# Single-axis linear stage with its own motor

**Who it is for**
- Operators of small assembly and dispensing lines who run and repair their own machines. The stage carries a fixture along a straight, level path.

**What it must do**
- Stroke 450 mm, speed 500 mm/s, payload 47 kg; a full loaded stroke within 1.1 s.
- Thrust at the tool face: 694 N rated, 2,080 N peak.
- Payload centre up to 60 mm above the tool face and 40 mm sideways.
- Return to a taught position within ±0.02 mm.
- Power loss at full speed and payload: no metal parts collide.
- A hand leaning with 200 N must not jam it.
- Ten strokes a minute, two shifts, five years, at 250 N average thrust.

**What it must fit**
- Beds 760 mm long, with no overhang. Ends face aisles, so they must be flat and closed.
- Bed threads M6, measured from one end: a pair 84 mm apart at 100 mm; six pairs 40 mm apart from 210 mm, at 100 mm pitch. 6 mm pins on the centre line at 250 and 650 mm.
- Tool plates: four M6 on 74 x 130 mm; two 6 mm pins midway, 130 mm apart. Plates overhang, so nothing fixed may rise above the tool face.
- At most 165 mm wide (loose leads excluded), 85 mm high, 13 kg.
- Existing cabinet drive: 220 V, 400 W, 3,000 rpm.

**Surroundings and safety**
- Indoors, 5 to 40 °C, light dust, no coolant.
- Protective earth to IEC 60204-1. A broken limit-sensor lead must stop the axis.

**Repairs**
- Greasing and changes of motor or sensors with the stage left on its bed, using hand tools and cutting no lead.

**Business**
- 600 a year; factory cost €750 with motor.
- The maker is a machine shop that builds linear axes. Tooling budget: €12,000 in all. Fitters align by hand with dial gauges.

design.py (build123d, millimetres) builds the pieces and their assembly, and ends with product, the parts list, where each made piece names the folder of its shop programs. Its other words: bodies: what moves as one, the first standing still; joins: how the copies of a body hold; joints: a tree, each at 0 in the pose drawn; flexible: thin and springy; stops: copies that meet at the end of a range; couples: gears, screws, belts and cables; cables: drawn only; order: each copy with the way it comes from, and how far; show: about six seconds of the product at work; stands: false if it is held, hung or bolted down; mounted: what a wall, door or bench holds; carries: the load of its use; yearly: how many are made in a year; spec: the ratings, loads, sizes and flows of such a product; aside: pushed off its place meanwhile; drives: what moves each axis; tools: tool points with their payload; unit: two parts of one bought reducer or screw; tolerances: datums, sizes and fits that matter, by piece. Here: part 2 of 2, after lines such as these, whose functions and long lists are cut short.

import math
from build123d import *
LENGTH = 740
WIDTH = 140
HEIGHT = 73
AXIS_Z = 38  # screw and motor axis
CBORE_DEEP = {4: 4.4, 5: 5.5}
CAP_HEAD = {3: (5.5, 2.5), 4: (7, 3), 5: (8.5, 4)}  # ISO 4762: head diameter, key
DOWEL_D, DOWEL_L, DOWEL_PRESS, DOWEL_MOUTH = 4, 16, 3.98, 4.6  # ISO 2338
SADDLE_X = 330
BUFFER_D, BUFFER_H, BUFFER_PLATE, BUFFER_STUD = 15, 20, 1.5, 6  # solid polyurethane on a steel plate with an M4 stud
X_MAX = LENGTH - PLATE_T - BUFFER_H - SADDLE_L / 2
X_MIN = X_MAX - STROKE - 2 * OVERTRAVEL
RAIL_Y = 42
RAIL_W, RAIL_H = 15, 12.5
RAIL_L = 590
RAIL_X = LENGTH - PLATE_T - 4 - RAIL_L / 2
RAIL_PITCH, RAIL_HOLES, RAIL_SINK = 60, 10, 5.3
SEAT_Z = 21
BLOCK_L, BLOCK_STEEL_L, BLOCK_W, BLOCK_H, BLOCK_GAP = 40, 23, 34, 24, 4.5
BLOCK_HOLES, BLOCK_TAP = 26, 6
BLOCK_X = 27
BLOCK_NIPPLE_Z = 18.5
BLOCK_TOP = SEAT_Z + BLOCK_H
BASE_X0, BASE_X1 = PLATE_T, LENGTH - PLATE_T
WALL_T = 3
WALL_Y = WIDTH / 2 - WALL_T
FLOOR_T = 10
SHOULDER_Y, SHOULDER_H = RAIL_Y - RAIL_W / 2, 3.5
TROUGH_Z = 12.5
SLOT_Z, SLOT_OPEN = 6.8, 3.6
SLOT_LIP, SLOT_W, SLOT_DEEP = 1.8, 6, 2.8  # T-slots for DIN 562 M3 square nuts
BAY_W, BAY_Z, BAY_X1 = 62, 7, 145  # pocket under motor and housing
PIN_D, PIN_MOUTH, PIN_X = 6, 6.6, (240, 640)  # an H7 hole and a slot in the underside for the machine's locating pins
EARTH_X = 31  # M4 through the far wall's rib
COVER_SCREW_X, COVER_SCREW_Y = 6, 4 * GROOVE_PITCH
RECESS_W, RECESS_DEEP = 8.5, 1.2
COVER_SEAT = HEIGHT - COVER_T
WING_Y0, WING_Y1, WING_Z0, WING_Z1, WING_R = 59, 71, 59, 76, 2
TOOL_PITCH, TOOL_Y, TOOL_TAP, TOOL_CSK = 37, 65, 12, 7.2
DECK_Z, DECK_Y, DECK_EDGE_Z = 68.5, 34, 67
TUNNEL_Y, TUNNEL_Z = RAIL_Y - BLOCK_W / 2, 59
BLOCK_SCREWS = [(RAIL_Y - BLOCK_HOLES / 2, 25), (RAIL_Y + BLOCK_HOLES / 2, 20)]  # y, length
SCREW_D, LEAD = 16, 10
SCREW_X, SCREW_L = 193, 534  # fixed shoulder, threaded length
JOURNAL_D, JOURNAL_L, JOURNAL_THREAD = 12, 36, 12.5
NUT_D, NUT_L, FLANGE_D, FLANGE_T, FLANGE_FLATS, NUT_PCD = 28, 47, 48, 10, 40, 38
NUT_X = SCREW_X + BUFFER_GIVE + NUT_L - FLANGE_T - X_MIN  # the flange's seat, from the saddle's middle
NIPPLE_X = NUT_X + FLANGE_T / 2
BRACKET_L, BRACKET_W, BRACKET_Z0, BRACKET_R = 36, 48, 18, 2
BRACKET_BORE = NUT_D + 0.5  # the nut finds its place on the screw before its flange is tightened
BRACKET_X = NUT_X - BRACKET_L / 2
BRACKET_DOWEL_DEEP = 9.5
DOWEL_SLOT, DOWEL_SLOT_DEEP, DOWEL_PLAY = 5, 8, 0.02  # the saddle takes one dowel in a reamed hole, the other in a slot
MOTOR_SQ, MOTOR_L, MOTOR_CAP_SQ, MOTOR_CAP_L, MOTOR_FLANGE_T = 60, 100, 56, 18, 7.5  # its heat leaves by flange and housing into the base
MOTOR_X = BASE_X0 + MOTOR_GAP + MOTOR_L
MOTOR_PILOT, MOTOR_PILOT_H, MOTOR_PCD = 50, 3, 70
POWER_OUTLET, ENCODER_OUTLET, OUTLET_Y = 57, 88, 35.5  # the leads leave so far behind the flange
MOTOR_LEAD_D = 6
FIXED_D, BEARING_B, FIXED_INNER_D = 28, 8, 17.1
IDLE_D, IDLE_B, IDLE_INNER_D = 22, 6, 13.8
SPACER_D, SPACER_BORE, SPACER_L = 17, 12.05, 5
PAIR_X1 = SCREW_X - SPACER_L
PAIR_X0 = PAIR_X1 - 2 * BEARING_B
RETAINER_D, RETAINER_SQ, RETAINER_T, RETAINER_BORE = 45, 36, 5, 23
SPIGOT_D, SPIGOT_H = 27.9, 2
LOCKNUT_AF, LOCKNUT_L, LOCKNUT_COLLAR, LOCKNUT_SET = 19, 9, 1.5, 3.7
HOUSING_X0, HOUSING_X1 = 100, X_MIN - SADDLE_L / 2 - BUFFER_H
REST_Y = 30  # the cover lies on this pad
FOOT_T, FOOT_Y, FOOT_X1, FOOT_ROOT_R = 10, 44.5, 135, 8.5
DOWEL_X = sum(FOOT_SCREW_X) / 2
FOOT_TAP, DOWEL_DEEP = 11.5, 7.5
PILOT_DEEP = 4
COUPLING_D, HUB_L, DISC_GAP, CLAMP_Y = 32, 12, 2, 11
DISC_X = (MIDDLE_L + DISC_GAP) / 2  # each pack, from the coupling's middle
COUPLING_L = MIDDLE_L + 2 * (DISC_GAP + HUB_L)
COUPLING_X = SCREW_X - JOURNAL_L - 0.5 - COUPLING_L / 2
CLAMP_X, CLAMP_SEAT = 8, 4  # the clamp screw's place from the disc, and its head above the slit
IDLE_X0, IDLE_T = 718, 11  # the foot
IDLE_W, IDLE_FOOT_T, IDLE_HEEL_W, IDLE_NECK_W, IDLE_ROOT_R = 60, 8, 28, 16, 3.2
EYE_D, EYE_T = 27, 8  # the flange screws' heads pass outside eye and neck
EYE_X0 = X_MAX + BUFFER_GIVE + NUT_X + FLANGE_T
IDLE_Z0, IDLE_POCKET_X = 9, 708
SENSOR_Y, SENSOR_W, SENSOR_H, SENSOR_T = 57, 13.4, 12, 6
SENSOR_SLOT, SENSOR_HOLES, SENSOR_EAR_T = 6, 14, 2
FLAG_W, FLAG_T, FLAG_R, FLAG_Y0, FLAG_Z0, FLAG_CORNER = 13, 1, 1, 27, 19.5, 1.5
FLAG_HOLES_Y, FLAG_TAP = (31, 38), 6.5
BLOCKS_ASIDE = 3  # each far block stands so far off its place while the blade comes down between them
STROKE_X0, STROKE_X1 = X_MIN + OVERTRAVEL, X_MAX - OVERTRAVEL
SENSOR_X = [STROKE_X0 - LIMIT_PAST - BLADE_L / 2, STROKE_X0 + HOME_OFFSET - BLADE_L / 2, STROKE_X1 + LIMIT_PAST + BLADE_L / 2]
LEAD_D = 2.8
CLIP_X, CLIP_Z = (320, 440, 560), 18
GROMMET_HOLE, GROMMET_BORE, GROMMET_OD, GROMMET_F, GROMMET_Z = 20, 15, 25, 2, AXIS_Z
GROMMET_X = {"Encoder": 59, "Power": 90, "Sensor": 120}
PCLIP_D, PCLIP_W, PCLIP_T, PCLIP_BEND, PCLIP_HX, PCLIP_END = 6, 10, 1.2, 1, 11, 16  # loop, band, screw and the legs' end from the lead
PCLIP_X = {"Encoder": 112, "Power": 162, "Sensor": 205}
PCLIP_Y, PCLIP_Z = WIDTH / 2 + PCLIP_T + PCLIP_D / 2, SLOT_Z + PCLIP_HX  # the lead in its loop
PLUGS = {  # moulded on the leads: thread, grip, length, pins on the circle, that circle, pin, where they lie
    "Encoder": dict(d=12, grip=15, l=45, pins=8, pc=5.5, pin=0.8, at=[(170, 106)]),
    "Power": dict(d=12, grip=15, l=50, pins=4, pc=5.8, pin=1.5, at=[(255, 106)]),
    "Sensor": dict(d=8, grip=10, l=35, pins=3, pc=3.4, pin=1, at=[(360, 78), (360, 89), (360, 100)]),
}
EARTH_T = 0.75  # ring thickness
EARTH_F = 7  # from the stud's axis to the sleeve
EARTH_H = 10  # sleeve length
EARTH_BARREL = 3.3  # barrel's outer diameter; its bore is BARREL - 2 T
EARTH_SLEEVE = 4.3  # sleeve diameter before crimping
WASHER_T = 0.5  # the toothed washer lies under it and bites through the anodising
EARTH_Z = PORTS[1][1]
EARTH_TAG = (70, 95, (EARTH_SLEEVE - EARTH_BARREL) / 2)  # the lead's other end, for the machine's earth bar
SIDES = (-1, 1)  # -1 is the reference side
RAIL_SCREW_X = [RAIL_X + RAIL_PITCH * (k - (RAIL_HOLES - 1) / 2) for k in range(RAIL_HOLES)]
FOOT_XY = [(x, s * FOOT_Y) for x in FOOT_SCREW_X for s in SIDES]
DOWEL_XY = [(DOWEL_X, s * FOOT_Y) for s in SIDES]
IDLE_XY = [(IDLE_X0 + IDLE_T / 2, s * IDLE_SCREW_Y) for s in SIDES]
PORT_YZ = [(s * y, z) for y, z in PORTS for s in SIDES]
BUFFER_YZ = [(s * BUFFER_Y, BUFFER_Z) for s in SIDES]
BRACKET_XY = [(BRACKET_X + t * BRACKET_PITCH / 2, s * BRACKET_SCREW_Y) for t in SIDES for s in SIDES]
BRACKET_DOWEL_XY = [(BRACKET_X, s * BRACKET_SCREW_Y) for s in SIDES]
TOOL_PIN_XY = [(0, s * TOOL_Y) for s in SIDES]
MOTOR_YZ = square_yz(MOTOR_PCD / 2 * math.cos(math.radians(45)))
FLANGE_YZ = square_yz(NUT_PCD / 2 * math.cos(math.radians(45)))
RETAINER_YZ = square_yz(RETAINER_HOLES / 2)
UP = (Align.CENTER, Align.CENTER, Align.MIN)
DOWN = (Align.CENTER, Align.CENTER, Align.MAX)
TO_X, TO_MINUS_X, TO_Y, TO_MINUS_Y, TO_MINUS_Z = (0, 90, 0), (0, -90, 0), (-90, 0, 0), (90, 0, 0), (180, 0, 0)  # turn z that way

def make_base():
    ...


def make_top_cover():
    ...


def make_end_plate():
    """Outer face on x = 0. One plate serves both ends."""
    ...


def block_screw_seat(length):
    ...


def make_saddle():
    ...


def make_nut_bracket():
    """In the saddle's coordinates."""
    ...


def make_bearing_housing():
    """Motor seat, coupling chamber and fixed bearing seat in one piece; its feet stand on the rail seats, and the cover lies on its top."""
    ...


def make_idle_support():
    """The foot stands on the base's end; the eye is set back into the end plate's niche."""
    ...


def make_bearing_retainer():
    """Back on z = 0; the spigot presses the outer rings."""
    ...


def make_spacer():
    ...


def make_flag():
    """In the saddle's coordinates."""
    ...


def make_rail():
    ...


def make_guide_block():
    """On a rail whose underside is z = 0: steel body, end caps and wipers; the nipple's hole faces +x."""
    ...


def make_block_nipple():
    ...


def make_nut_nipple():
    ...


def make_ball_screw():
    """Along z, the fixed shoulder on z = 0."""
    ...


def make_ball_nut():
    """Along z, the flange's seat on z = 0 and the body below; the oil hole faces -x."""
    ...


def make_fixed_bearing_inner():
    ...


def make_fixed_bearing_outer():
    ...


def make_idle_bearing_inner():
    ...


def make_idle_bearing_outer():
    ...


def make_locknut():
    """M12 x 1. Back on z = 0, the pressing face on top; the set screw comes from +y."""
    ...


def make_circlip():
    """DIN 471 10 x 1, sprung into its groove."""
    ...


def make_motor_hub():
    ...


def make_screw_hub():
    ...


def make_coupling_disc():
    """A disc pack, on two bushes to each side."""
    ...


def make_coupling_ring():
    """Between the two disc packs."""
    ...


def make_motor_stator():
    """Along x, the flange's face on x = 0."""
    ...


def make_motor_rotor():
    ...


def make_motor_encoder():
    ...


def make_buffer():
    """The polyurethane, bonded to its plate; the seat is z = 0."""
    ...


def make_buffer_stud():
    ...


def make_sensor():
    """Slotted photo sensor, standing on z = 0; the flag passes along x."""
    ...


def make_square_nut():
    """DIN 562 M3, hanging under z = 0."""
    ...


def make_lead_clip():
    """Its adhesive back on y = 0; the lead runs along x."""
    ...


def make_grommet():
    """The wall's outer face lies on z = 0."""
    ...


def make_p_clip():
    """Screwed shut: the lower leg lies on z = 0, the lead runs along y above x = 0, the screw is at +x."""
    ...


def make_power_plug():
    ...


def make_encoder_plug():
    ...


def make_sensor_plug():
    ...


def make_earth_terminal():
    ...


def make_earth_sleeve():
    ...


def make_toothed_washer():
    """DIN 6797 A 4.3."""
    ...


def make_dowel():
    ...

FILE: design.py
def make_set_screw():
    """M3 x 4 with a brass tip, whose end lies on z = 0."""
    with BuildPart() as screw:
        with Locations((0, 0, 0.7)):
            Cylinder(1.5, 3.3, align=UP)
        chamfer(screw.edges().filter_by(GeomType.CIRCLE), 0.3)
        Cylinder(0.7, 0.7, align=UP)
        with BuildSketch(Plane.XY.offset(4)):
            RegularPolygon(0.75, 6, major_radius=False)
        extrude(amount=-1.2, mode=Mode.SUBTRACT)
    return screw.part


def make_cap_screw(d, length):
    head, key = CAP_HEAD[d]
    with BuildPart() as screw:
        Cylinder(head / 2, d, align=UP)
        Cylinder(d / 2, length, align=DOWN)
        ends = screw.edges().filter_by(GeomType.CIRCLE).sort_by(Axis.Z)
        chamfer([ends[0], ends[-1]], 0.1 * d)
        with BuildSketch(Plane.XY.offset(d)):
            RegularPolygon(key / 2, 6, major_radius=False)
        extrude(amount=-0.55 * d, mode=Mode.SUBTRACT)
    return screw.part


def make_button_screw(length):
    """ISO 7380 M4."""
    with BuildPart() as screw:
        with BuildSketch(Plane.XZ):
            with BuildLine():
                Polyline((1.6, 2.2), (0, 2.2), (0, -length), (1.6, -length), (2, 0.4 - length), (2, 0), (3.8, 0), (3.8, 0.35))
                RadiusArc((3.8, 0.35), (1.6, 2.2), -4.4)
            make_face()
        revolve(axis=Axis.Z)
        with BuildSketch(Plane.XY.offset(2.2)):
            RegularPolygon(1.25, 6, major_radius=False)
        extrude(amount=-1.3, mode=Mode.SUBTRACT)
    return screw.part


if __name__ == "__main__":
    end_plate, rail, block, nipple = make_end_plate(), make_rail(), make_guide_block(), make_block_nipple()
    spacer, inner, outer = make_spacer(), make_fixed_bearing_inner(), make_fixed_bearing_outer()
    buffer, sensor, square_nut, clip, dowel = make_buffer(), make_sensor(), make_square_nut(), make_lead_clip(), make_dowel()
    m3x6, m3x10, button = make_cap_screw(3, 6), make_cap_screw(3, 10), make_button_screw(8)
    m4x16, m4x20, m4x25 = (make_cap_screw(4, length) for length in (16, 20, 25))
    m5x16, m5x20 = make_cap_screw(5, 16), make_cap_screw(5, 20)
    buffer_stud, disc, grommet, p_clip, sensor_plug = make_buffer_stud(), make_coupling_disc(), make_grommet(), make_p_clip(), make_sensor_plug()
    terminal, sleeve = make_earth_terminal(), make_earth_sleeve()

    def on_axis(x):
        return Location((x, 0, AXIS_Z), TO_X)

    def on_wall(x, z, out=0):
        """On the far wall: z points out of it, and x down."""
        return Location(Plane((x, WIDTH / 2 + out, z), x_dir=(0, 0, -1), z_dir=(0, 1, 0)))

    def lying(name):
        return [Location((x, y, PLUGS[name]["grip"] / 2), TO_X) for x, y in PLUGS[name]["at"]]

    carriage = Location((SADDLE_X, 0, 0))
    blocks = [Location((SADDLE_X + t * BLOCK_X, s * RAIL_Y, SEAT_Z), (0, 0, 90 - t * 90)) for s in SIDES for t in SIDES]
    buffers = [Location((x, y, z), turn) for x, turn in ((HOUSING_X1, TO_X), (BASE_X1, TO_MINUS_X)) for y, z in BUFFER_YZ]
    sensor_ears = [(x + t * SENSOR_HOLES / 2, SENSOR_Y) for x in SENSOR_X for t in SIDES]
    earth_ends = [on_wall(EARTH_X, EARTH_Z, WASHER_T), Location(EARTH_TAG, (0, 0, 180))]
    locknut_x = PAIR_X0 - SPACER_L - LOCKNUT_L
    (inner_y, inner_l), (outer_y, outer_l) = BLOCK_SCREWS

    assembly = Compound(children=[
        Location() * make_base(),  # Base-1
        Location() * make_top_cover(),  # Top cover-1
        Location() * end_plate,  # End plate-1
        Location((LENGTH, 0, 0), (0, 0, 180)) * end_plate,  # End plate-2
        *[Location((x, y, z), turn) * m5x16 for x, turn in ((CBORE_DEEP[5], TO_MINUS_X), (LENGTH - CBORE_DEEP[5], TO_X)) for y, z in PORT_YZ],  # End plate screw
        *[Location((x, s * COVER_SCREW_Y, HEIGHT - RECESS_DEEP)) * button for x in (COVER_SCREW_X, LENGTH - COVER_SCREW_X) for s in SIDES],  # Cover screw
        *[Location((RAIL_X, s * RAIL_Y, SEAT_Z)) * rail for s in SIDES],  # Rail
        *[Location((x, s * RAIL_Y, SEAT_Z + RAIL_H - RAIL_SINK)) * m4x16 for s in SIDES for x in RAIL_SCREW_X],  # Rail screw
        *[place * block for place in blocks],  # Guide block
        *[place * Location((BLOCK_L / 2 - 1, 0, BLOCK_NIPPLE_Z), TO_X) * nipple for place in blocks],  # Block nipple
        carriage * make_saddle(),  # Saddle-1
        *[carriage * Location((t * BLOCK_X, s * inner_y, block_screw_seat(inner_l))) * m4x25 for s in SIDES for t in SIDES],  # Inner block screw
        *[carriage * Location((t * BLOCK_X, s * outer_y, block_screw_seat(outer_l))) * m4x20 for s in SIDES for t in SIDES],  # Outer block screw
        carriage * make_flag(),  # Flag-1
        *[carriage * Location((0, y, BLOCK_TOP - FLAG_T), TO_MINUS_Z) * m3x6 for y in FLAG_HOLES_Y],  # Flag screw
        carriage * make_nut_bracket(),  # Nut bracket-1
        *[carriage * Location((x, y, DECK_Z - CBORE_DEEP[5])) * m5x16 for x, y in BRACKET_XY],  # Bracket screw
        *[carriage * Location((x, y, TUNNEL_Z - BRACKET_DOWEL_DEEP + 0.5)) * dowel for x, y in BRACKET_DOWEL_XY],  # Bracket dowel
        on_axis(SADDLE_X + NUT_X) * make_ball_nut(),  # Ball nut-1
        *[carriage * Location((NUT_X + FLANGE_T, y, z), TO_X) * m5x20 for y, z in FLANGE_YZ],  # Flange screw
        carriage * Location((NIPPLE_X, 0, AXIS_Z + FLANGE_FLATS / 2)) * make_nut_nipple(),  # Nut nipple-1
        on_axis(SCREW_X) * make_ball_screw(),  # Ball screw-1
        Location() * make_bearing_housing(),  # Bearing housing-1
        *[Location((x, y, SEAT_Z + FOOT_T)) * m5x20 for x, y in FOOT_XY],  # Housing screw
        *[Location((x, y, SEAT_Z - DOWEL_DEEP + 0.5)) * dowel for x, y in DOWEL_XY],  # Dowel
        *[on_axis(x) * inner for x in (PAIR_X0 + BEARING_B, PAIR_X0)],  # Fixed bearing inner
        *[on_axis(x) * outer for x in (PAIR_X0 + BEARING_B, PAIR_X0)],  # Fixed bearing outer
        *[on_axis(x) * spacer for x in (PAIR_X1, PAIR_X0 - SPACER_L)],  # Spacer
        on_axis(PAIR_X0 - SPIGOT_H - RETAINER_T) * make_bearing_retainer(),  # Bearing retainer-1
        *[Location((SCREW_X - CBORE_DEEP[4], y, z), TO_X) * m4x25 for y, z in RETAINER_YZ],  # Retainer screw
        on_axis(locknut_x) * Rot(0, 0, 90) * make_locknut(),  # Locknut-1
        Location((locknut_x + LOCKNUT_SET, 0, AXIS_Z + JOURNAL_D / 2)) * make_set_screw(),  # Set screw-1
        Location() * make_idle_support(),  # Idle support-1
        *[Location((x, y, IDLE_Z0 + IDLE_FOOT_T)) * m5x16 for x, y in IDLE_XY],  # Support screw
        on_axis(SCREW_X + SCREW_L) * make_idle_bearing_inner(),  # Idle bearing inner-1
        on_axis(SCREW_X + SCREW_L) * make_idle_bearing_outer(),  # Idle bearing outer-1
        on_axis(SCREW_X + SCREW_L + IDLE_B) * make_circlip(),  # Circlip-1
        Location((COUPLING_X - DISC_X, 0, AXIS_Z)) * make_motor_hub(),  # Motor hub-1
        *[Location((COUPLING_X + t * DISC_X, 0, AXIS_Z), (45 + t * 45, 0, 0)) * disc for t in SIDES],  # Coupling disc
        Location((COUPLING_X, 0, AXIS_Z)) * make_coupling_ring(),  # Coupling ring-1
        Location((COUPLING_X + DISC_X, 0, AXIS_Z)) * make_screw_hub(),  # Screw hub-1
        *[Location((COUPLING_X + t * (DISC_X + CLAMP_X), CLAMP_Y, AXIS_Z + CLAMP_SEAT)) * m3x10 for t in SIDES],  # Clamp screw
        Location((MOTOR_X, 0, AXIS_Z)) * make_motor_stator(),  # Motor stator-1
        Location((MOTOR_X, 0, AXIS_Z)) * make_motor_rotor(),  # Motor rotor-1
        Location((MOTOR_X, 0, AXIS_Z)) * make_motor_encoder(),  # Motor encoder-1
        *[Location((MOTOR_X - MOTOR_FLANGE_T, y, z), TO_MINUS_X) * m5x16 for y, z in MOTOR_YZ],  # Motor screw
        *[place * buffer for place in buffers],  # Buffer
        *[place * buffer_stud for place in buffers],  # Buffer stud
        *[Location((x, SENSOR_Y, TROUGH_Z)) * sensor for x in SENSOR_X],  # Sensor
        *[Location((x, y, TROUGH_Z + SENSOR_EAR_T)) * m3x6 for x, y in sensor_ears],  # Sensor screw
        *[Location((x, y, TROUGH_Z - SLOT_LIP)) * square_nut for x, y in sensor_ears],  # Square nut
        *[Location((x, WALL_Y, CLIP_Z)) * clip for x in CLIP_X],  # Lead clip
        *[on_wall(x, GROMMET_Z) * grommet for x in GROMMET_X.values()],  # Grommet
        *[on_wall(x, PCLIP_Z) * p_clip for x in PCLIP_X.values()],  # P-clip
        *[on_wall(x, SLOT_Z, 2 * PCLIP_T + 0.05) * m3x6 for x in PCLIP_X.values()],  # P-clip screw
        *[on_wall(x, SLOT_Z, -SLOT_LIP) * Rot(0, 0, 90) * square_nut for x in PCLIP_X.values()],  # P-clip nut
        lying("Power")[0] * make_power_plug(),  # Power plug-1
        lying("Encoder")[0] * make_encoder_plug(),  # Encoder plug-1
        *[place * sensor_plug for place in lying("Sensor")],  # Sensor plug
        on_wall(EARTH_X, EARTH_Z) * make_toothed_washer(),  # Toothed washer-1
        *[place * terminal for place in earth_ends],  # Earth terminal
        *[place * sleeve for place in earth_ends],  # Earth sleeve
        on_wall(EARTH_X, EARTH_Z, WASHER_T + EARTH_T) * button,  # Earth screw-1
    ])


# ---------------------------------------------------------------- product
def copies(name, last, first=1):
    return [f"{name}-{k}" for k in range(first, last + 1)]


def thread(male, d, pitch, start, end):
    return {"male": male, "d": d, "pitch": pitch, "from": list(start), "to": list(end)}


def put(names, way, travel):
    return {"put": [names] if isinstance(names, str) else names, "from": way, "travel": travel}


def lead(d, way, finish="black rubber"):
    return {"d": d, "finish": finish, "through": [["frame", point, heading] for point, heading in way]}


def clamped(name, dy=0, dz=0):
    """Straight through the P-clip's loop."""
    return [([PCLIP_X[name] + t * PCLIP_W / 2, PCLIP_Y + dy, PCLIP_Z + dz], AHEAD) for t in SIDES]


def plugged(name, k=0):
    return [*PLUGS[name]["at"][k], PLUGS[name]["grip"] / 2], AHEAD


def motor_lead(name, outlet, *past):
    """From the motor aslant through its grommet, down the wall to its P-clip, and on to its plug."""
    x = GROMMET_X[name]
    return lead(MOTOR_LEAD_D, [([MOTOR_X - outlet, OUTLET_Y, AXIS_Z], AHEAD), ([x - 17, OUTLET_Y + 9, AXIS_Z], [0.56, 0.83, 0]),
                               ([x - 0.5, WALL_Y + WALL_T / 2, GROMMET_Z], [0.6, 0.8, 0]), ([x + 24, PCLIP_Y + 6, GROMMET_Z - 8], [0.8, -0.1, -0.6]),
                               *clamped(name), *past, plugged(name)])


def sensor_lead(k, along):
    """From sensor k along the far wall, round through the grommet, and with the other two through their P-clip."""
    x, rise = GROMMET_X["Sensor"], (1 - k) * (LEAD_D + 0.2)
    turn, ring = math.radians((90, 330, 210)[k]), (PCLIP_D - LEAD_D) / 2  # its place in the loop
    return lead(LEAD_D, [([SENSOR_X[k] - SENSOR_T / 2, SENSOR_Y + 5, TROUGH_Z + 4], BACK), *[(p, BACK) for p in along],
                         ([x + 25, SENSOR_Y, TROUGH_Z + 5.5 + rise], [-1, -0.15, 0.1]),
                         ([x + 4, SENSOR_Y - 1, GROMMET_Z - 9 + 1.2 * rise], [-0.7, 0.4, 0.6]),
                         ([x - 1, WALL_Y + WALL_T / 2, GROMMET_Z - 1 + 1.1 * rise], [0, 1, 0.3]),
                         ([x + 12, PCLIP_Y + 7 + ring * math.cos(turn), GROMMET_Z + rise], [1, 0, -0.1]),
                         *clamped("Sensor", ring * math.cos(turn), ring * math.sin(turn)), plugged("Sensor", (1, 2, 0)[k])])


ABOVE, BELOW, AHEAD, BACK, FAR = [0, 0, 1], [0, 0, -1], [1, 0, 0], [-1, 0, 0], [0, 1, 0]
GUIDE = f"profile rail 15, low, {RAIL_L} long, with two short blocks, 5.35 kN each"
BALL_SCREW = f"ball screw and nut 16 x 10, C7, thread {SCREW_L} long, ends machined, end-cap nut {NUT_L} long, 8.2 kN"
MOTOR = f"AC servo motor 60 mm frame, 400 W, 220 V, 1.27 N m, 3000 rpm, body {MOTOR_L} long, with 17-bit encoder, thermal protector and plug-ended leads"
COUPLING = f"double disc coupling {COUPLING_D} x {COUPLING_L}, clamping hubs, bores 14 and 10, 5 N m, offset to 0.18"
BUFFER = f"polyurethane buffer {BUFFER_D} x {BUFFER_H}, 90 Shore A, with stud M4 x {BUFFER_STUD}"
ANGULAR = "angular contact ball bearing 7001, 12 x 28 x 8, sealed, matched"
TERMINAL = "crimp ring terminal M4, red, 0.5-1.5 mm2"
SQUARE_NUT = {"bought": "square nut DIN 562 M3", "material": "zinc steel", "finish": "zinc steel", "grams": 0.3,
              "threads": [thread(False, 3, 0.5, (0, 0, 0), (0, 0, -1.8))]}
WALL_LEAD_Y = WALL_Y - LEAD_D / 2 - 0.25

product = {
    "name": "Ball screw linear stage, single-axis robot module",
    "yearly": 600,
    "pieces": {
        "Base": {"folder": "base", "material": "aluminium 6063-T6", "finish": "anodised aluminium"},
        "Top cover": {"folder": "top_cover", "material": "aluminium 6063-T6", "finish": "anodised aluminium"},
        "End plate": {"folder": "end_plate", "material": "aluminium 6061-T6", "finish": "anodised aluminium"},
        "Saddle": {"folder": "saddle", "material": "aluminium 6061-T6", "finish": "anodised aluminium"},
        "Nut bracket": {"folder": "nut_bracket", "material": "aluminium 6061-T6", "finish": "anodised aluminium"},
        "Bearing housing": {"folder": "bearing_housing", "material": "aluminium 6061-T6", "finish": "anodised aluminium"},
        "Idle support": {"folder": "idle_support", "material": "aluminium 6061-T6", "finish": "anodised aluminium"},
        "Bearing retainer": {"folder": "bearing_retainer", "material": "steel C45", "finish": "blackened steel"},
        "Spacer": {"folder": "spacer", "material": "steel C45", "finish": "blackened steel"},
        "Flag": {"folder": "flag", "material": "steel DC01", "finish": "zinc steel"},
        "Rail": {"bought": GUIDE, "material": "bearing steel", "finish": "ground steel", "grams": 737},
        "Guide block": {"bought": GUIDE, "material": "bearing steel", "finish": "blackened steel", "grams": 90,
                        "threads": [*[thread(False, 4, 0.7, (0, s * BLOCK_HOLES / 2, BLOCK_H), (0, s * BLOCK_HOLES / 2, BLOCK_H - BLOCK_TAP)) for s in SIDES],
                                    thread(False, 4, 0.7, (BLOCK_L / 2 - 1, 0, BLOCK_NIPPLE_Z), (BLOCK_L / 2 - 6, 0, BLOCK_NIPPLE_Z))]},
        "Block nipple": {"bought": "brass grease nipple M4, straight", "material": "brass", "finish": "brass", "grams": 1,
                         "threads": [thread(True, 4, 0.7, (0, 0, 0), (0, 0, -4))]},
        "Nut nipple": {"bought": "brass grease nipple M6, straight", "material": "brass", "finish": "brass", "grams": 3,
                       "threads": [thread(True, 6, 1, (0, 0, 0), (0, 0, -5.5))]},
        "Ball screw": {"bought": BALL_SCREW, "material": "bearing steel", "finish": "bright steel", "grams": 816,
                       "threads": [thread(True, SCREW_D, LEAD, (0, 0, 0), (0, 0, SCREW_L)),
                                   thread(True, JOURNAL_D, 1, (0, 0, -JOURNAL_L), (0, 0, JOURNAL_THREAD - JOURNAL_L))]},
        "Ball nut": {"bought": BALL_SCREW, "material": "bearing steel", "finish": "grey steel", "grams": 205,
                     "threads": [thread(False, SCREW_D, LEAD, (0, 0, FLANGE_T - NUT_L), (0, 0, FLANGE_T)),
                                 thread(False, 6, 1, (-FLANGE_FLATS / 2, 0, FLANGE_T / 2), (7.5 - FLANGE_FLATS / 2, 0, FLANGE_T / 2))]},
        "Fixed bearing inner": {"bought": ANGULAR, "material": "bearing steel", "finish": "ground steel", "grams": 7},
        "Fixed bearing outer": {"bought": ANGULAR, "material": "bearing steel", "finish": "ground steel", "grams": 14},
        "Idle bearing inner": {"bought": "BEARING 6900"},
        "Idle bearing outer": {"bought": "BEARING 6900"},
        "Circlip": {"bought": "shaft circlip DIN 471 10 x 1, groove 9.6 x 1.1", "material": "spring steel", "finish": "blackened spring steel", "grams": 0.4},
        "Locknut": {"bought": "precision bearing locknut M12 x 1, 19 across flats, face square within 0.005", "material": "steel C45", "finish": "blackened steel", "grams": 13,
                    "threads": [thread(False, JOURNAL_D, 1, (0, 0, 0), (0, 0, LOCKNUT_L)),
                                thread(False, 3, 0.5, (0, LOCKNUT_AF / 2, LOCKNUT_SET), (0, JOURNAL_D / 2, LOCKNUT_SET))]},
        "Set screw": {"bought": "set screw with brass tip M3 x 4, socket 1.5", "material": "steel, 45H", "finish": "black steel", "grams": 0.14,
                      "threads": [thread(True, 3, 0.5, (0, 0, 0.7), (0, 0, 4))]},
        "Motor hub": {"bought": COUPLING, "material": "aluminium", "finish": "aluminium", "grams": 19,
                      "threads": [thread(False, 3, 0.5, (-CLAMP_X, CLAMP_Y, -0.5), (-CLAMP_X, CLAMP_Y, -10))]},
        "Screw hub": {"bought": COUPLING, "material": "aluminium", "finish": "aluminium", "grams": 22,
                      "threads": [thread(False, 3, 0.5, (CLAMP_X, CLAMP_Y, -0.5), (CLAMP_X, CLAMP_Y, -10))]},
        "Coupling disc": {"bought": COUPLING, "material": "stainless steel", "finish": "stainless steel", "grams": 4},
        "Coupling ring": {"bought": COUPLING, "material": "aluminium", "finish": "aluminium", "grams": 14},
        "Motor stator": {"bought": MOTOR, "material": "aluminium, steel and copper", "finish": "aluminium", "grams": 885},
        "Motor rotor": {"bought": MOTOR, "material": "steel", "finish": "bright steel", "grams": 325},
        "Motor encoder": {"bought": MOTOR, "material": "PBT", "finish": "dark grey plastic", "grams": 90},
        "Buffer": {"bought": BUFFER, "material": "polyurethane rubber", "finish": "black rubber", "grams": 4},
        "Buffer stud": {"bought": BUFFER, "material": "zinc steel", "finish": "zinc steel", "grams": 2.6,
                        "threads": [thread(True, 4, 0.7, (0, 0, 0), (0, 0, -BUFFER_STUD))]},
        "Sensor": {"bought": "slotted photo sensor, 6 mm slot, 24 V 15 mA, NPN, with plug-ended lead", "material": "PBT", "finish": "black plastic", "grams": 3},
        "Square nut": SQUARE_NUT,
        "P-clip nut": SQUARE_NUT,
        "Lead clip": {"bought": "self-adhesive cable clip 3 mm", "material": "PA6", "finish": "white plastic", "grams": 0.2},
        "Grommet": {"bought": "rubber grommet for a 20 mm hole, 20 x 15, 3 mm panel", "material": "rubber", "finish": "black rubber", "grams": 2.17, "flexible": True},
        "P-clip": {"bought": "nylon P-clip 6 mm, 10 wide, M3, black", "material": "PA6", "finish": "black plastic", "grams": 0.65, "flexible": True},
        # the plugs come moulded on the leads of motor and sensors
        "Power plug": {"bought": "moulded cable plug M12 S, keyed, 3 pins and leading earth pin, 630 V, 12 A, IP67",
                       "material": "TPU and brass", "finish": "black plastic", "grams": 18},
        "Encoder plug": {"bought": "moulded cable plug M12 A, keyed, 8 pins, screened, 30 V, 2 A, IP67",
                         "material": "TPU and brass", "finish": "black plastic", "grams": 14},
        "Sensor plug": {"bought": "moulded cable plug M8 A, keyed, 3 pins, 60 V, 3 A, IP67", "material": "TPU and brass", "finish": "black plastic", "grams": 5},
        "Earth terminal": {"bought": TERMINAL, "material": "copper, tinned", "finish": "tin", "grams": 0.56},
        "Earth sleeve": {"bought": TERMINAL, "material": "pvc", "finish": "red plastic", "grams": 0.08},
        "Toothed washer": {"bought": "toothed lock washer DIN 6797 A 4.3", "material": "spring steel", "finish": "zinc steel", "grams": 0.1},
        **{name: {"bought": f"ISO2338 {DOWEL_D}x{DOWEL_L}"} for name in ("Dowel", "Bracket dowel")},
        # the screws on the saddle, those of motor and retainer, and the buffers' studs are set with medium thread lock
        **{name: {"bought": "ISO4762 M5x16"} for name in ("Bracket screw", "Support screw", "Motor screw")},
        "End plate screw": {"bought": "ISO4762 M5x16", "finish": "zinc steel"},
        **{name: {"bought": "ISO4762 M5x20"} for name in ("Flange screw", "Housing screw")},
        **{name: {"bought": "ISO4762 M4x25"} for name in ("Inner block screw", "Retainer screw")},
        **{name: {"bought": "ISO4762 M3x6"} for name in ("Flag screw", "Sensor screw", "P-clip screw")},
        **{name: {"bought": "ISO7380 M4x8", "finish": "grey steel"} for name in ("Cover screw", "Earth screw")},
        "Outer block screw": {"bought": "ISO4762 M4x20"},
        "Rail screw": {"bought": "ISO4762 M4x16"},
        "Clamp screw": {"bought": "ISO4762 M3x10"},
    },
    "bodies": {
        "frame": ["Base-1"],
        "carriage": ["Saddle-1", "Nut bracket-1", "Ball nut-1", "Nut nipple-1", "Flag-1", *copies("Flag screw", 2), *copies("Guide block", 4),
                     *copies("Block nipple", 4), *copies("Inner block screw", 4), *copies("Outer block screw", 4),
                     *copies("Bracket screw", 4), *copies("Bracket dowel", 2), *copies("Flange screw", 4)],
        "spindle": ["Ball screw-1", *copies("Fixed bearing inner", 2), *copies("Spacer", 2), "Locknut-1", "Set screw-1", "Idle bearing inner-1",
                    "Circlip-1", "Screw hub-1", *copies("Coupling disc", 2), "Coupling ring-1", "Motor hub-1", *copies("Clamp screw", 2), "Motor rotor-1"],
    },
    "joins": [
        ["Motor hub-1", "Motor rotor-1", "clamp"], ["Screw hub-1", "Ball screw-1", "clamp"],
        ["Circlip-1", "Ball screw-1", "snap"],
        *[[name, seat, "press"] for name in copies("Dowel", 2) for seat in ("Base-1", "Bearing housing-1")],
        *[[name, "Nut bracket-1", "press"] for name in copies("Bracket dowel", 2)],
        *[[name, "Base-1", "snap"] for name in copies("Grommet", 3)],
        *[[name, "Base-1", "glue"] for name in copies("Lead clip", 3)],
    ],
    "joints": [
        {"name": "x", "type": "slide", "on": "frame", "moves": "carriage", "at": [SADDLE_X, 0, AXIS_Z], "axis": AHEAD,
         "range": [X_MIN - SADDLE_X, X_MAX - SADDLE_X]},
        {"name": "screw", "type": "hinge", "on": "frame", "moves": "spindle", "at": [PAIR_X1, 0, AXIS_Z], "axis": AHEAD},
    ],
    "couples": [{"follows": "screw", "drive": "x", "ratio": -360 / LEAD, "between": ["Ball screw-1", "Ball nut-1"], "unit": True}],
    "stops": [{"joint": "x", "at": X_MIN - SADDLE_X, "between": ["Saddle-1", "Buffer-1"]},
              {"joint": "x", "at": X_MAX - SADDLE_X, "between": ["Saddle-1", "Buffer-3"]}],
    # 1.27 N m (3.8 at peak) and 3000 rpm on a lead of 10, at 87 % efficiency. Payload, carriage and shaft line act as 74 kg:
    # 9 m/s2 at rated torque, 28 at peak. A limit switch stops full speed at peak torque in 6 mm, 3 ms of delay included;
    # the buffers stand 8 past it. With the torque off, all 9.3 J go into two buffers, which give 5 to 7 of their 8 mm
    # at 3.8 to 2.7 kN (E = 40 to 20 MPa). For level use: the screw runs back under an upright load
    "drives": [{"joint": "x", "by": ["Motor stator-1", "Motor rotor-1"], "rated": 694, "peak": 2080, "speed": 500, "brake": False}],
    "tools": [{"on": "Saddle-1", "at": [SADDLE_X, 0, WING_Z1], "payload_kg": 47}],

    # Supply, all from the servo drive in the machine's cabinet, whose emergency stop removes the motor's torque.
    # The mains fuse, the motor's overcurrent trip and the current limits of the 5 V and 24 V are in that cabinet too.
    #   220 V three-phase, 2.8 A rated, 8.4 A peak: power plug (12 A), the motor's own sheathed lead 4 x 0.75 mm2, one core its earth
    #   5 V, 0.2 A, the serial pair and the thermal protector's pair: encoder plug, screened lead to the motor's rear cap
    #   24 V, 15 mA each: one plug and three-core lead each for the near limit, home and far limit (Sensor-1, -2, -3), on the drive's inputs;
    #   the limits conduct while lit, so a broken lead stops the axis. There is no brake and no fan.
    #   Earth of the body: 1.5 mm2 from a screw of its own to the machine's earth bar
    # No lead is cut or joined in the stage. The plugs pass through the grommets, so motor and sensors come out one by one
    "cables": [
        motor_lead("Power", POWER_OUTLET, ([PCLIP_X["Sensor"], PCLIP_Y + 9, 9], [1, 0.3, -0.1])),
        motor_lead("Encoder", ENCODER_OUTLET, ([PCLIP_X["Encoder"] + 24, PCLIP_Y + 7, 13.5], [0.7, 0.6, -0.35])),
        lead(2.2, [([EARTH_X, WIDTH / 2 + WASHER_T + EARTH_BARREL / 2, EARTH_Z - EARTH_F - EARTH_H], BELOW),
                   ([EARTH_X + 4, WIDTH / 2 + 13, 3], [0.4, 1, -0.2]),
                   ([EARTH_TAG[0] - EARTH_F - EARTH_H, EARTH_TAG[1], EARTH_SLEEVE / 2], AHEAD)], "green plastic"),
        sensor_lead(0, [[SENSOR_X[0] - 22, SENSOR_Y + 4, TROUGH_Z + 8]]),
        sensor_lead(1, [[x, WALL_LEAD_Y, TROUGH_Z + 4.7] for x in (SENSOR_X[0] + 8, SENSOR_X[0] - 14)]),
        sensor_lead(2, [*[[x, WALL_Y - 2.5, CLIP_Z] for x in reversed(CLIP_X)],
                        *[[x, WALL_LEAD_Y, TROUGH_Z + 1.7] for x in (SENSOR_X[1] + 15, SENSOR_X[0] - 14)]]),
    ],
    "order": [
        {"put": ["Base-1"]},
        *[put(name, BACK, 250) for name in copies("Square nut", 4)[::-1] + copies("Sensor", 2)[::-1]],
        *[put(name, AHEAD, 90) for name in copies("Square nut", 6, 5) + ["Sensor-3"]],
        put(copies("Sensor screw", 6), ABOVE, 60),
        *[put(name, BACK, 210) for name in copies("P-clip nut", 3)[::-1]],
        put(copies("Grommet", 3), FAR, 10),
        {"put": copies("Lead clip", 3), "path": [[0, -8, 0], [0, 0, 60]]},
        put(copies("Rail", 2), ABOVE, 50),
        put(copies("Rail screw", 2 * RAIL_HOLES), ABOVE, 60),
        put(["Guide block-1", "Guide block-3"], AHEAD, 470),
        put(["Guide block-2", "Guide block-4"], AHEAD, 420),
        put(["Block nipple-1", "Block nipple-3"], BACK, 290),
        put(["Block nipple-2", "Block nipple-4"], AHEAD, 370),
        {"group": "fixed end", "steps": [
            {"put": ["Bearing housing-1"]},
            put(["Fixed bearing outer-1", "Fixed bearing inner-1"], BACK, 100),
            put(["Fixed bearing outer-2", "Fixed bearing inner-2"], BACK, 95),
            put("Bearing retainer-1", BACK, 85),
            put(copies("Retainer screw", 4), AHEAD, 35)]},
        {"group": "bracket", "steps": [{"put": ["Nut bracket-1"]}, put(copies("Bracket dowel", 2), ABOVE, 15)]},
        {"group": "screw unit", "steps": [
            {"put": ["Ball screw-1", "Ball nut-1"]},
            put("Nut nipple-1", ABOVE, 15),
            put("@bracket", BACK, 240),
            put(copies("Flange screw", 4), AHEAD, 30),
            put("Spacer-1", BACK, 55),
            put("@fixed end", BACK, 55),
            put("Spacer-2", BACK, 80),
            put("Locknut-1", BACK, 75),
            put("Set screw-1", ABOVE, 30),
            put(["Idle bearing inner-1", "Idle bearing outer-1"], AHEAD, 15),
            put("Circlip-1", AHEAD, 10),
            put("Idle support-1", AHEAD, 20)]},
        put("@screw unit", ABOVE, 60),
        put(copies("Housing screw", 4) + copies("Support screw", 2), ABOVE, 70),
        put(copies("Dowel", 2), ABOVE, 60),
        *[put([f"Buffer-{k}", f"Buffer stud-{k}"], AHEAD, 80) for k in (1, 2)],
        {"group": "saddle", "steps": [{"put": ["Saddle-1"]}, put("Flag-1", BELOW, 20), put(copies("Flag screw", 2), BELOW, 35)]},
        {**put("@saddle", ABOVE, 55),
         "aside": {f"{name}-{k}": [t * BLOCKS_ASIDE, 0, 0] for name in ("Guide block", "Block nipple") for k, t in zip((3, 4), SIDES)}},
        put(copies("Inner block screw", 4) + copies("Outer block screw", 4), ABOVE, 45),
        put(copies("Bracket screw", 4), ABOVE, 35),
        put(["Screw hub-1", *copies("Coupling disc", 2), "Coupling ring-1", "Motor hub-1"], BACK, 160),
        put(["Power plug-1", "Encoder plug-1"], ABOVE, 30),  # out through their grommets while the motor still lies at the open end
        put(["Motor stator-1", "Motor rotor-1", "Motor encoder-1"], BACK, 150),
        put(copies("Motor screw", 4), BACK, 125),
        put(copies("Clamp screw", 2), ABOVE, 45),
        put(copies("Sensor plug", 3), ABOVE, 30),
        put(copies("P-clip", 3), FAR, 12),
        put(copies("P-clip screw", 3), FAR, 12),
        put("Toothed washer-1", FAR, 10),
        put(["Earth terminal-1", "Earth sleeve-1"], FAR, 10),
        put("Earth screw-1", FAR, 15),
        put(["Earth terminal-2", "Earth sleeve-2"], ABOVE, 10),
        put("End plate-1", BACK, 20),
        put(copies("End plate screw", 4), BACK, 30),
        {"group": "idle plate", "steps": [{"put": ["End plate-2"]}, *[put([f"Buffer-{k}", f"Buffer stud-{k}"], BACK, 15) for k in (3, 4)]]},
        put("@idle plate", AHEAD, 30),
        put(copies("End plate screw", 8, 5), AHEAD, 30),
        put("Top cover-1", ABOVE, 20),
        put(copies("Cover screw", 4), ABOVE, 20),
    ],
    "show": [
        {"move": {"x": STROKE_X0 - SADDLE_X}, "seconds": 0.8},
        {"move": {"x": STROKE_X1 - SADDLE_X}, "seconds": 1.8},
        {"move": {"x": 190}, "seconds": 0.8},
        {"move": {"x": 40}, "seconds": 0.8},
        {"move": {"x": STROKE_X0 - SADDLE_X}, "seconds": 0.8},
        {"move": {"x": 0}, "seconds": 0.8},
    ],
    "tolerances": {
        # datum A is both rail seats together, flat as one plane within RAIL_SEATS_LEVEL; on the saddle, both block seats within BLOCK_SEATS_LEVEL.
        # Each pair is finish-milled in one clamping, with one tool at one height, and is gauged on every piece.
        # The pin slots of base and saddle are 6 H7 wide, and across their length they lie as true as the pin holes.
        # Along it their pitch from those holes is held within 0.2 each way, as the general 0.5 would use up all their room
        "Base": {"general": "ISO 2768-mK", "datums": [[SADDLE_X, -RAIL_Y, SEAT_Z], [SADDLE_X, -SHOULDER_Y, SEAT_Z + 2], [BASE_X0, 0, BAY_Z / 2]],
                 "features": [{"at": [IDLE_X0, 0, IDLE_Z0], "place": 0.05}, {"at": [SADDLE_X, 0, 0], "place": 0.035},
                              {"at": [PIN_X[0], 0, FLOOR_T / 2], "d": PIN_D, "size": "H7", "position": 0.1}]},
        # the nut's height: block 0.1, saddle 0.03, bracket 0.05, housing 0.02, together 0.2 of the 0.25 that it can float
        "Saddle": {"general": "ISO 2768-mK", "datums": [[0, -RAIL_Y, BLOCK_TOP], [0, -RAIL_Y - BLOCK_W / 2, BLOCK_TOP - 2]],
                   "features": [*[{"at": [TOOL_PITCH / 2, s * TOOL_Y, WING_Z1], "place": 0.03} for s in SIDES],
                                {"at": [0, 0, TUNNEL_Z], "place": 0.03},
                                {"at": [*BRACKET_DOWEL_XY[0], TUNNEL_Z + 4], "d": DOWEL_D + DOWEL_PLAY, "size": "H7", "position": 0.04},
                                {"at": [*TOOL_PIN_XY[0], WING_Z1 - 5], "d": PIN_D, "size": "H7", "position": 0.05}]},
        "Nut bracket": {"general": "ISO 2768-mK", "datums": [[BRACKET_X, 0, TUNNEL_Z], [NUT_X, BRACKET_W / 2 - 3, AXIS_Z]],
                        "features": [{"at": [BRACKET_X, 0, AXIS_Z], "d": BRACKET_BORE, "position": 0.1},
                                     *[{"at": [x, y, TUNNEL_Z - 4], "d": DOWEL_PRESS, "size": "H7", "position": 0.04} for x, y in BRACKET_DOWEL_XY]]},
        "Bearing housing": {"general": "ISO 2768-mK", "datums": [[DOWEL_X - 5, -FOOT_Y, SEAT_Z], [MOTOR_X, MOTOR_SQ / 2 - 2, AXIS_Z]],
                            "features": [{"at": [PAIR_X1 - BEARING_B, 0, AXIS_Z], "d": FIXED_D, "size": "H7", "position": 0.04, "ra": 0.8},
                                         {"at": [MOTOR_X + PILOT_DEEP / 2, 0, AXIS_Z], "d": MOTOR_PILOT, "size": "H7", "position": 0.04},
                                         {"at": [DOWEL_X, REST_Y - 5, COVER_SEAT], "place": 0.05}]},
        "together": [["Bearing housing", "Base"]],
        "Idle support": {"general": "ISO 2768-mK", "datums": [[IDLE_X0 + IDLE_T / 2, 0, IDLE_Z0], [IDLE_X0, 0, IDLE_Z0 + IDLE_FOOT_T / 2]],
                         "features": [{"at": [EYE_X0 + EYE_T / 2, 0, AXIS_Z], "d": IDLE_D, "size": "H7", "position": 0.04, "ra": 0.8}]},
    },
    "carries": [{"on": ["Saddle-1"], "newtons": 460}],
    "stands": False,
    "mounted": ["Base-1"],
    "spec": {
        "size": [LENGTH, None, WING_Z1],
        "grams": 11500,
        "volts": 220, "watts": 400, "rpm": 3000,
        "loads": [{"on": "Saddle-1", "newtons": 2080, "way": AHEAD, "at": [SADDLE_X, 0, WING_Z1]},  # peak thrust
                  {"on": "Top cover-1", "newtons": 200, "way": BELOW, "at": [500, 0, HEIGHT]}],  # a hand leaning on it
    },
}
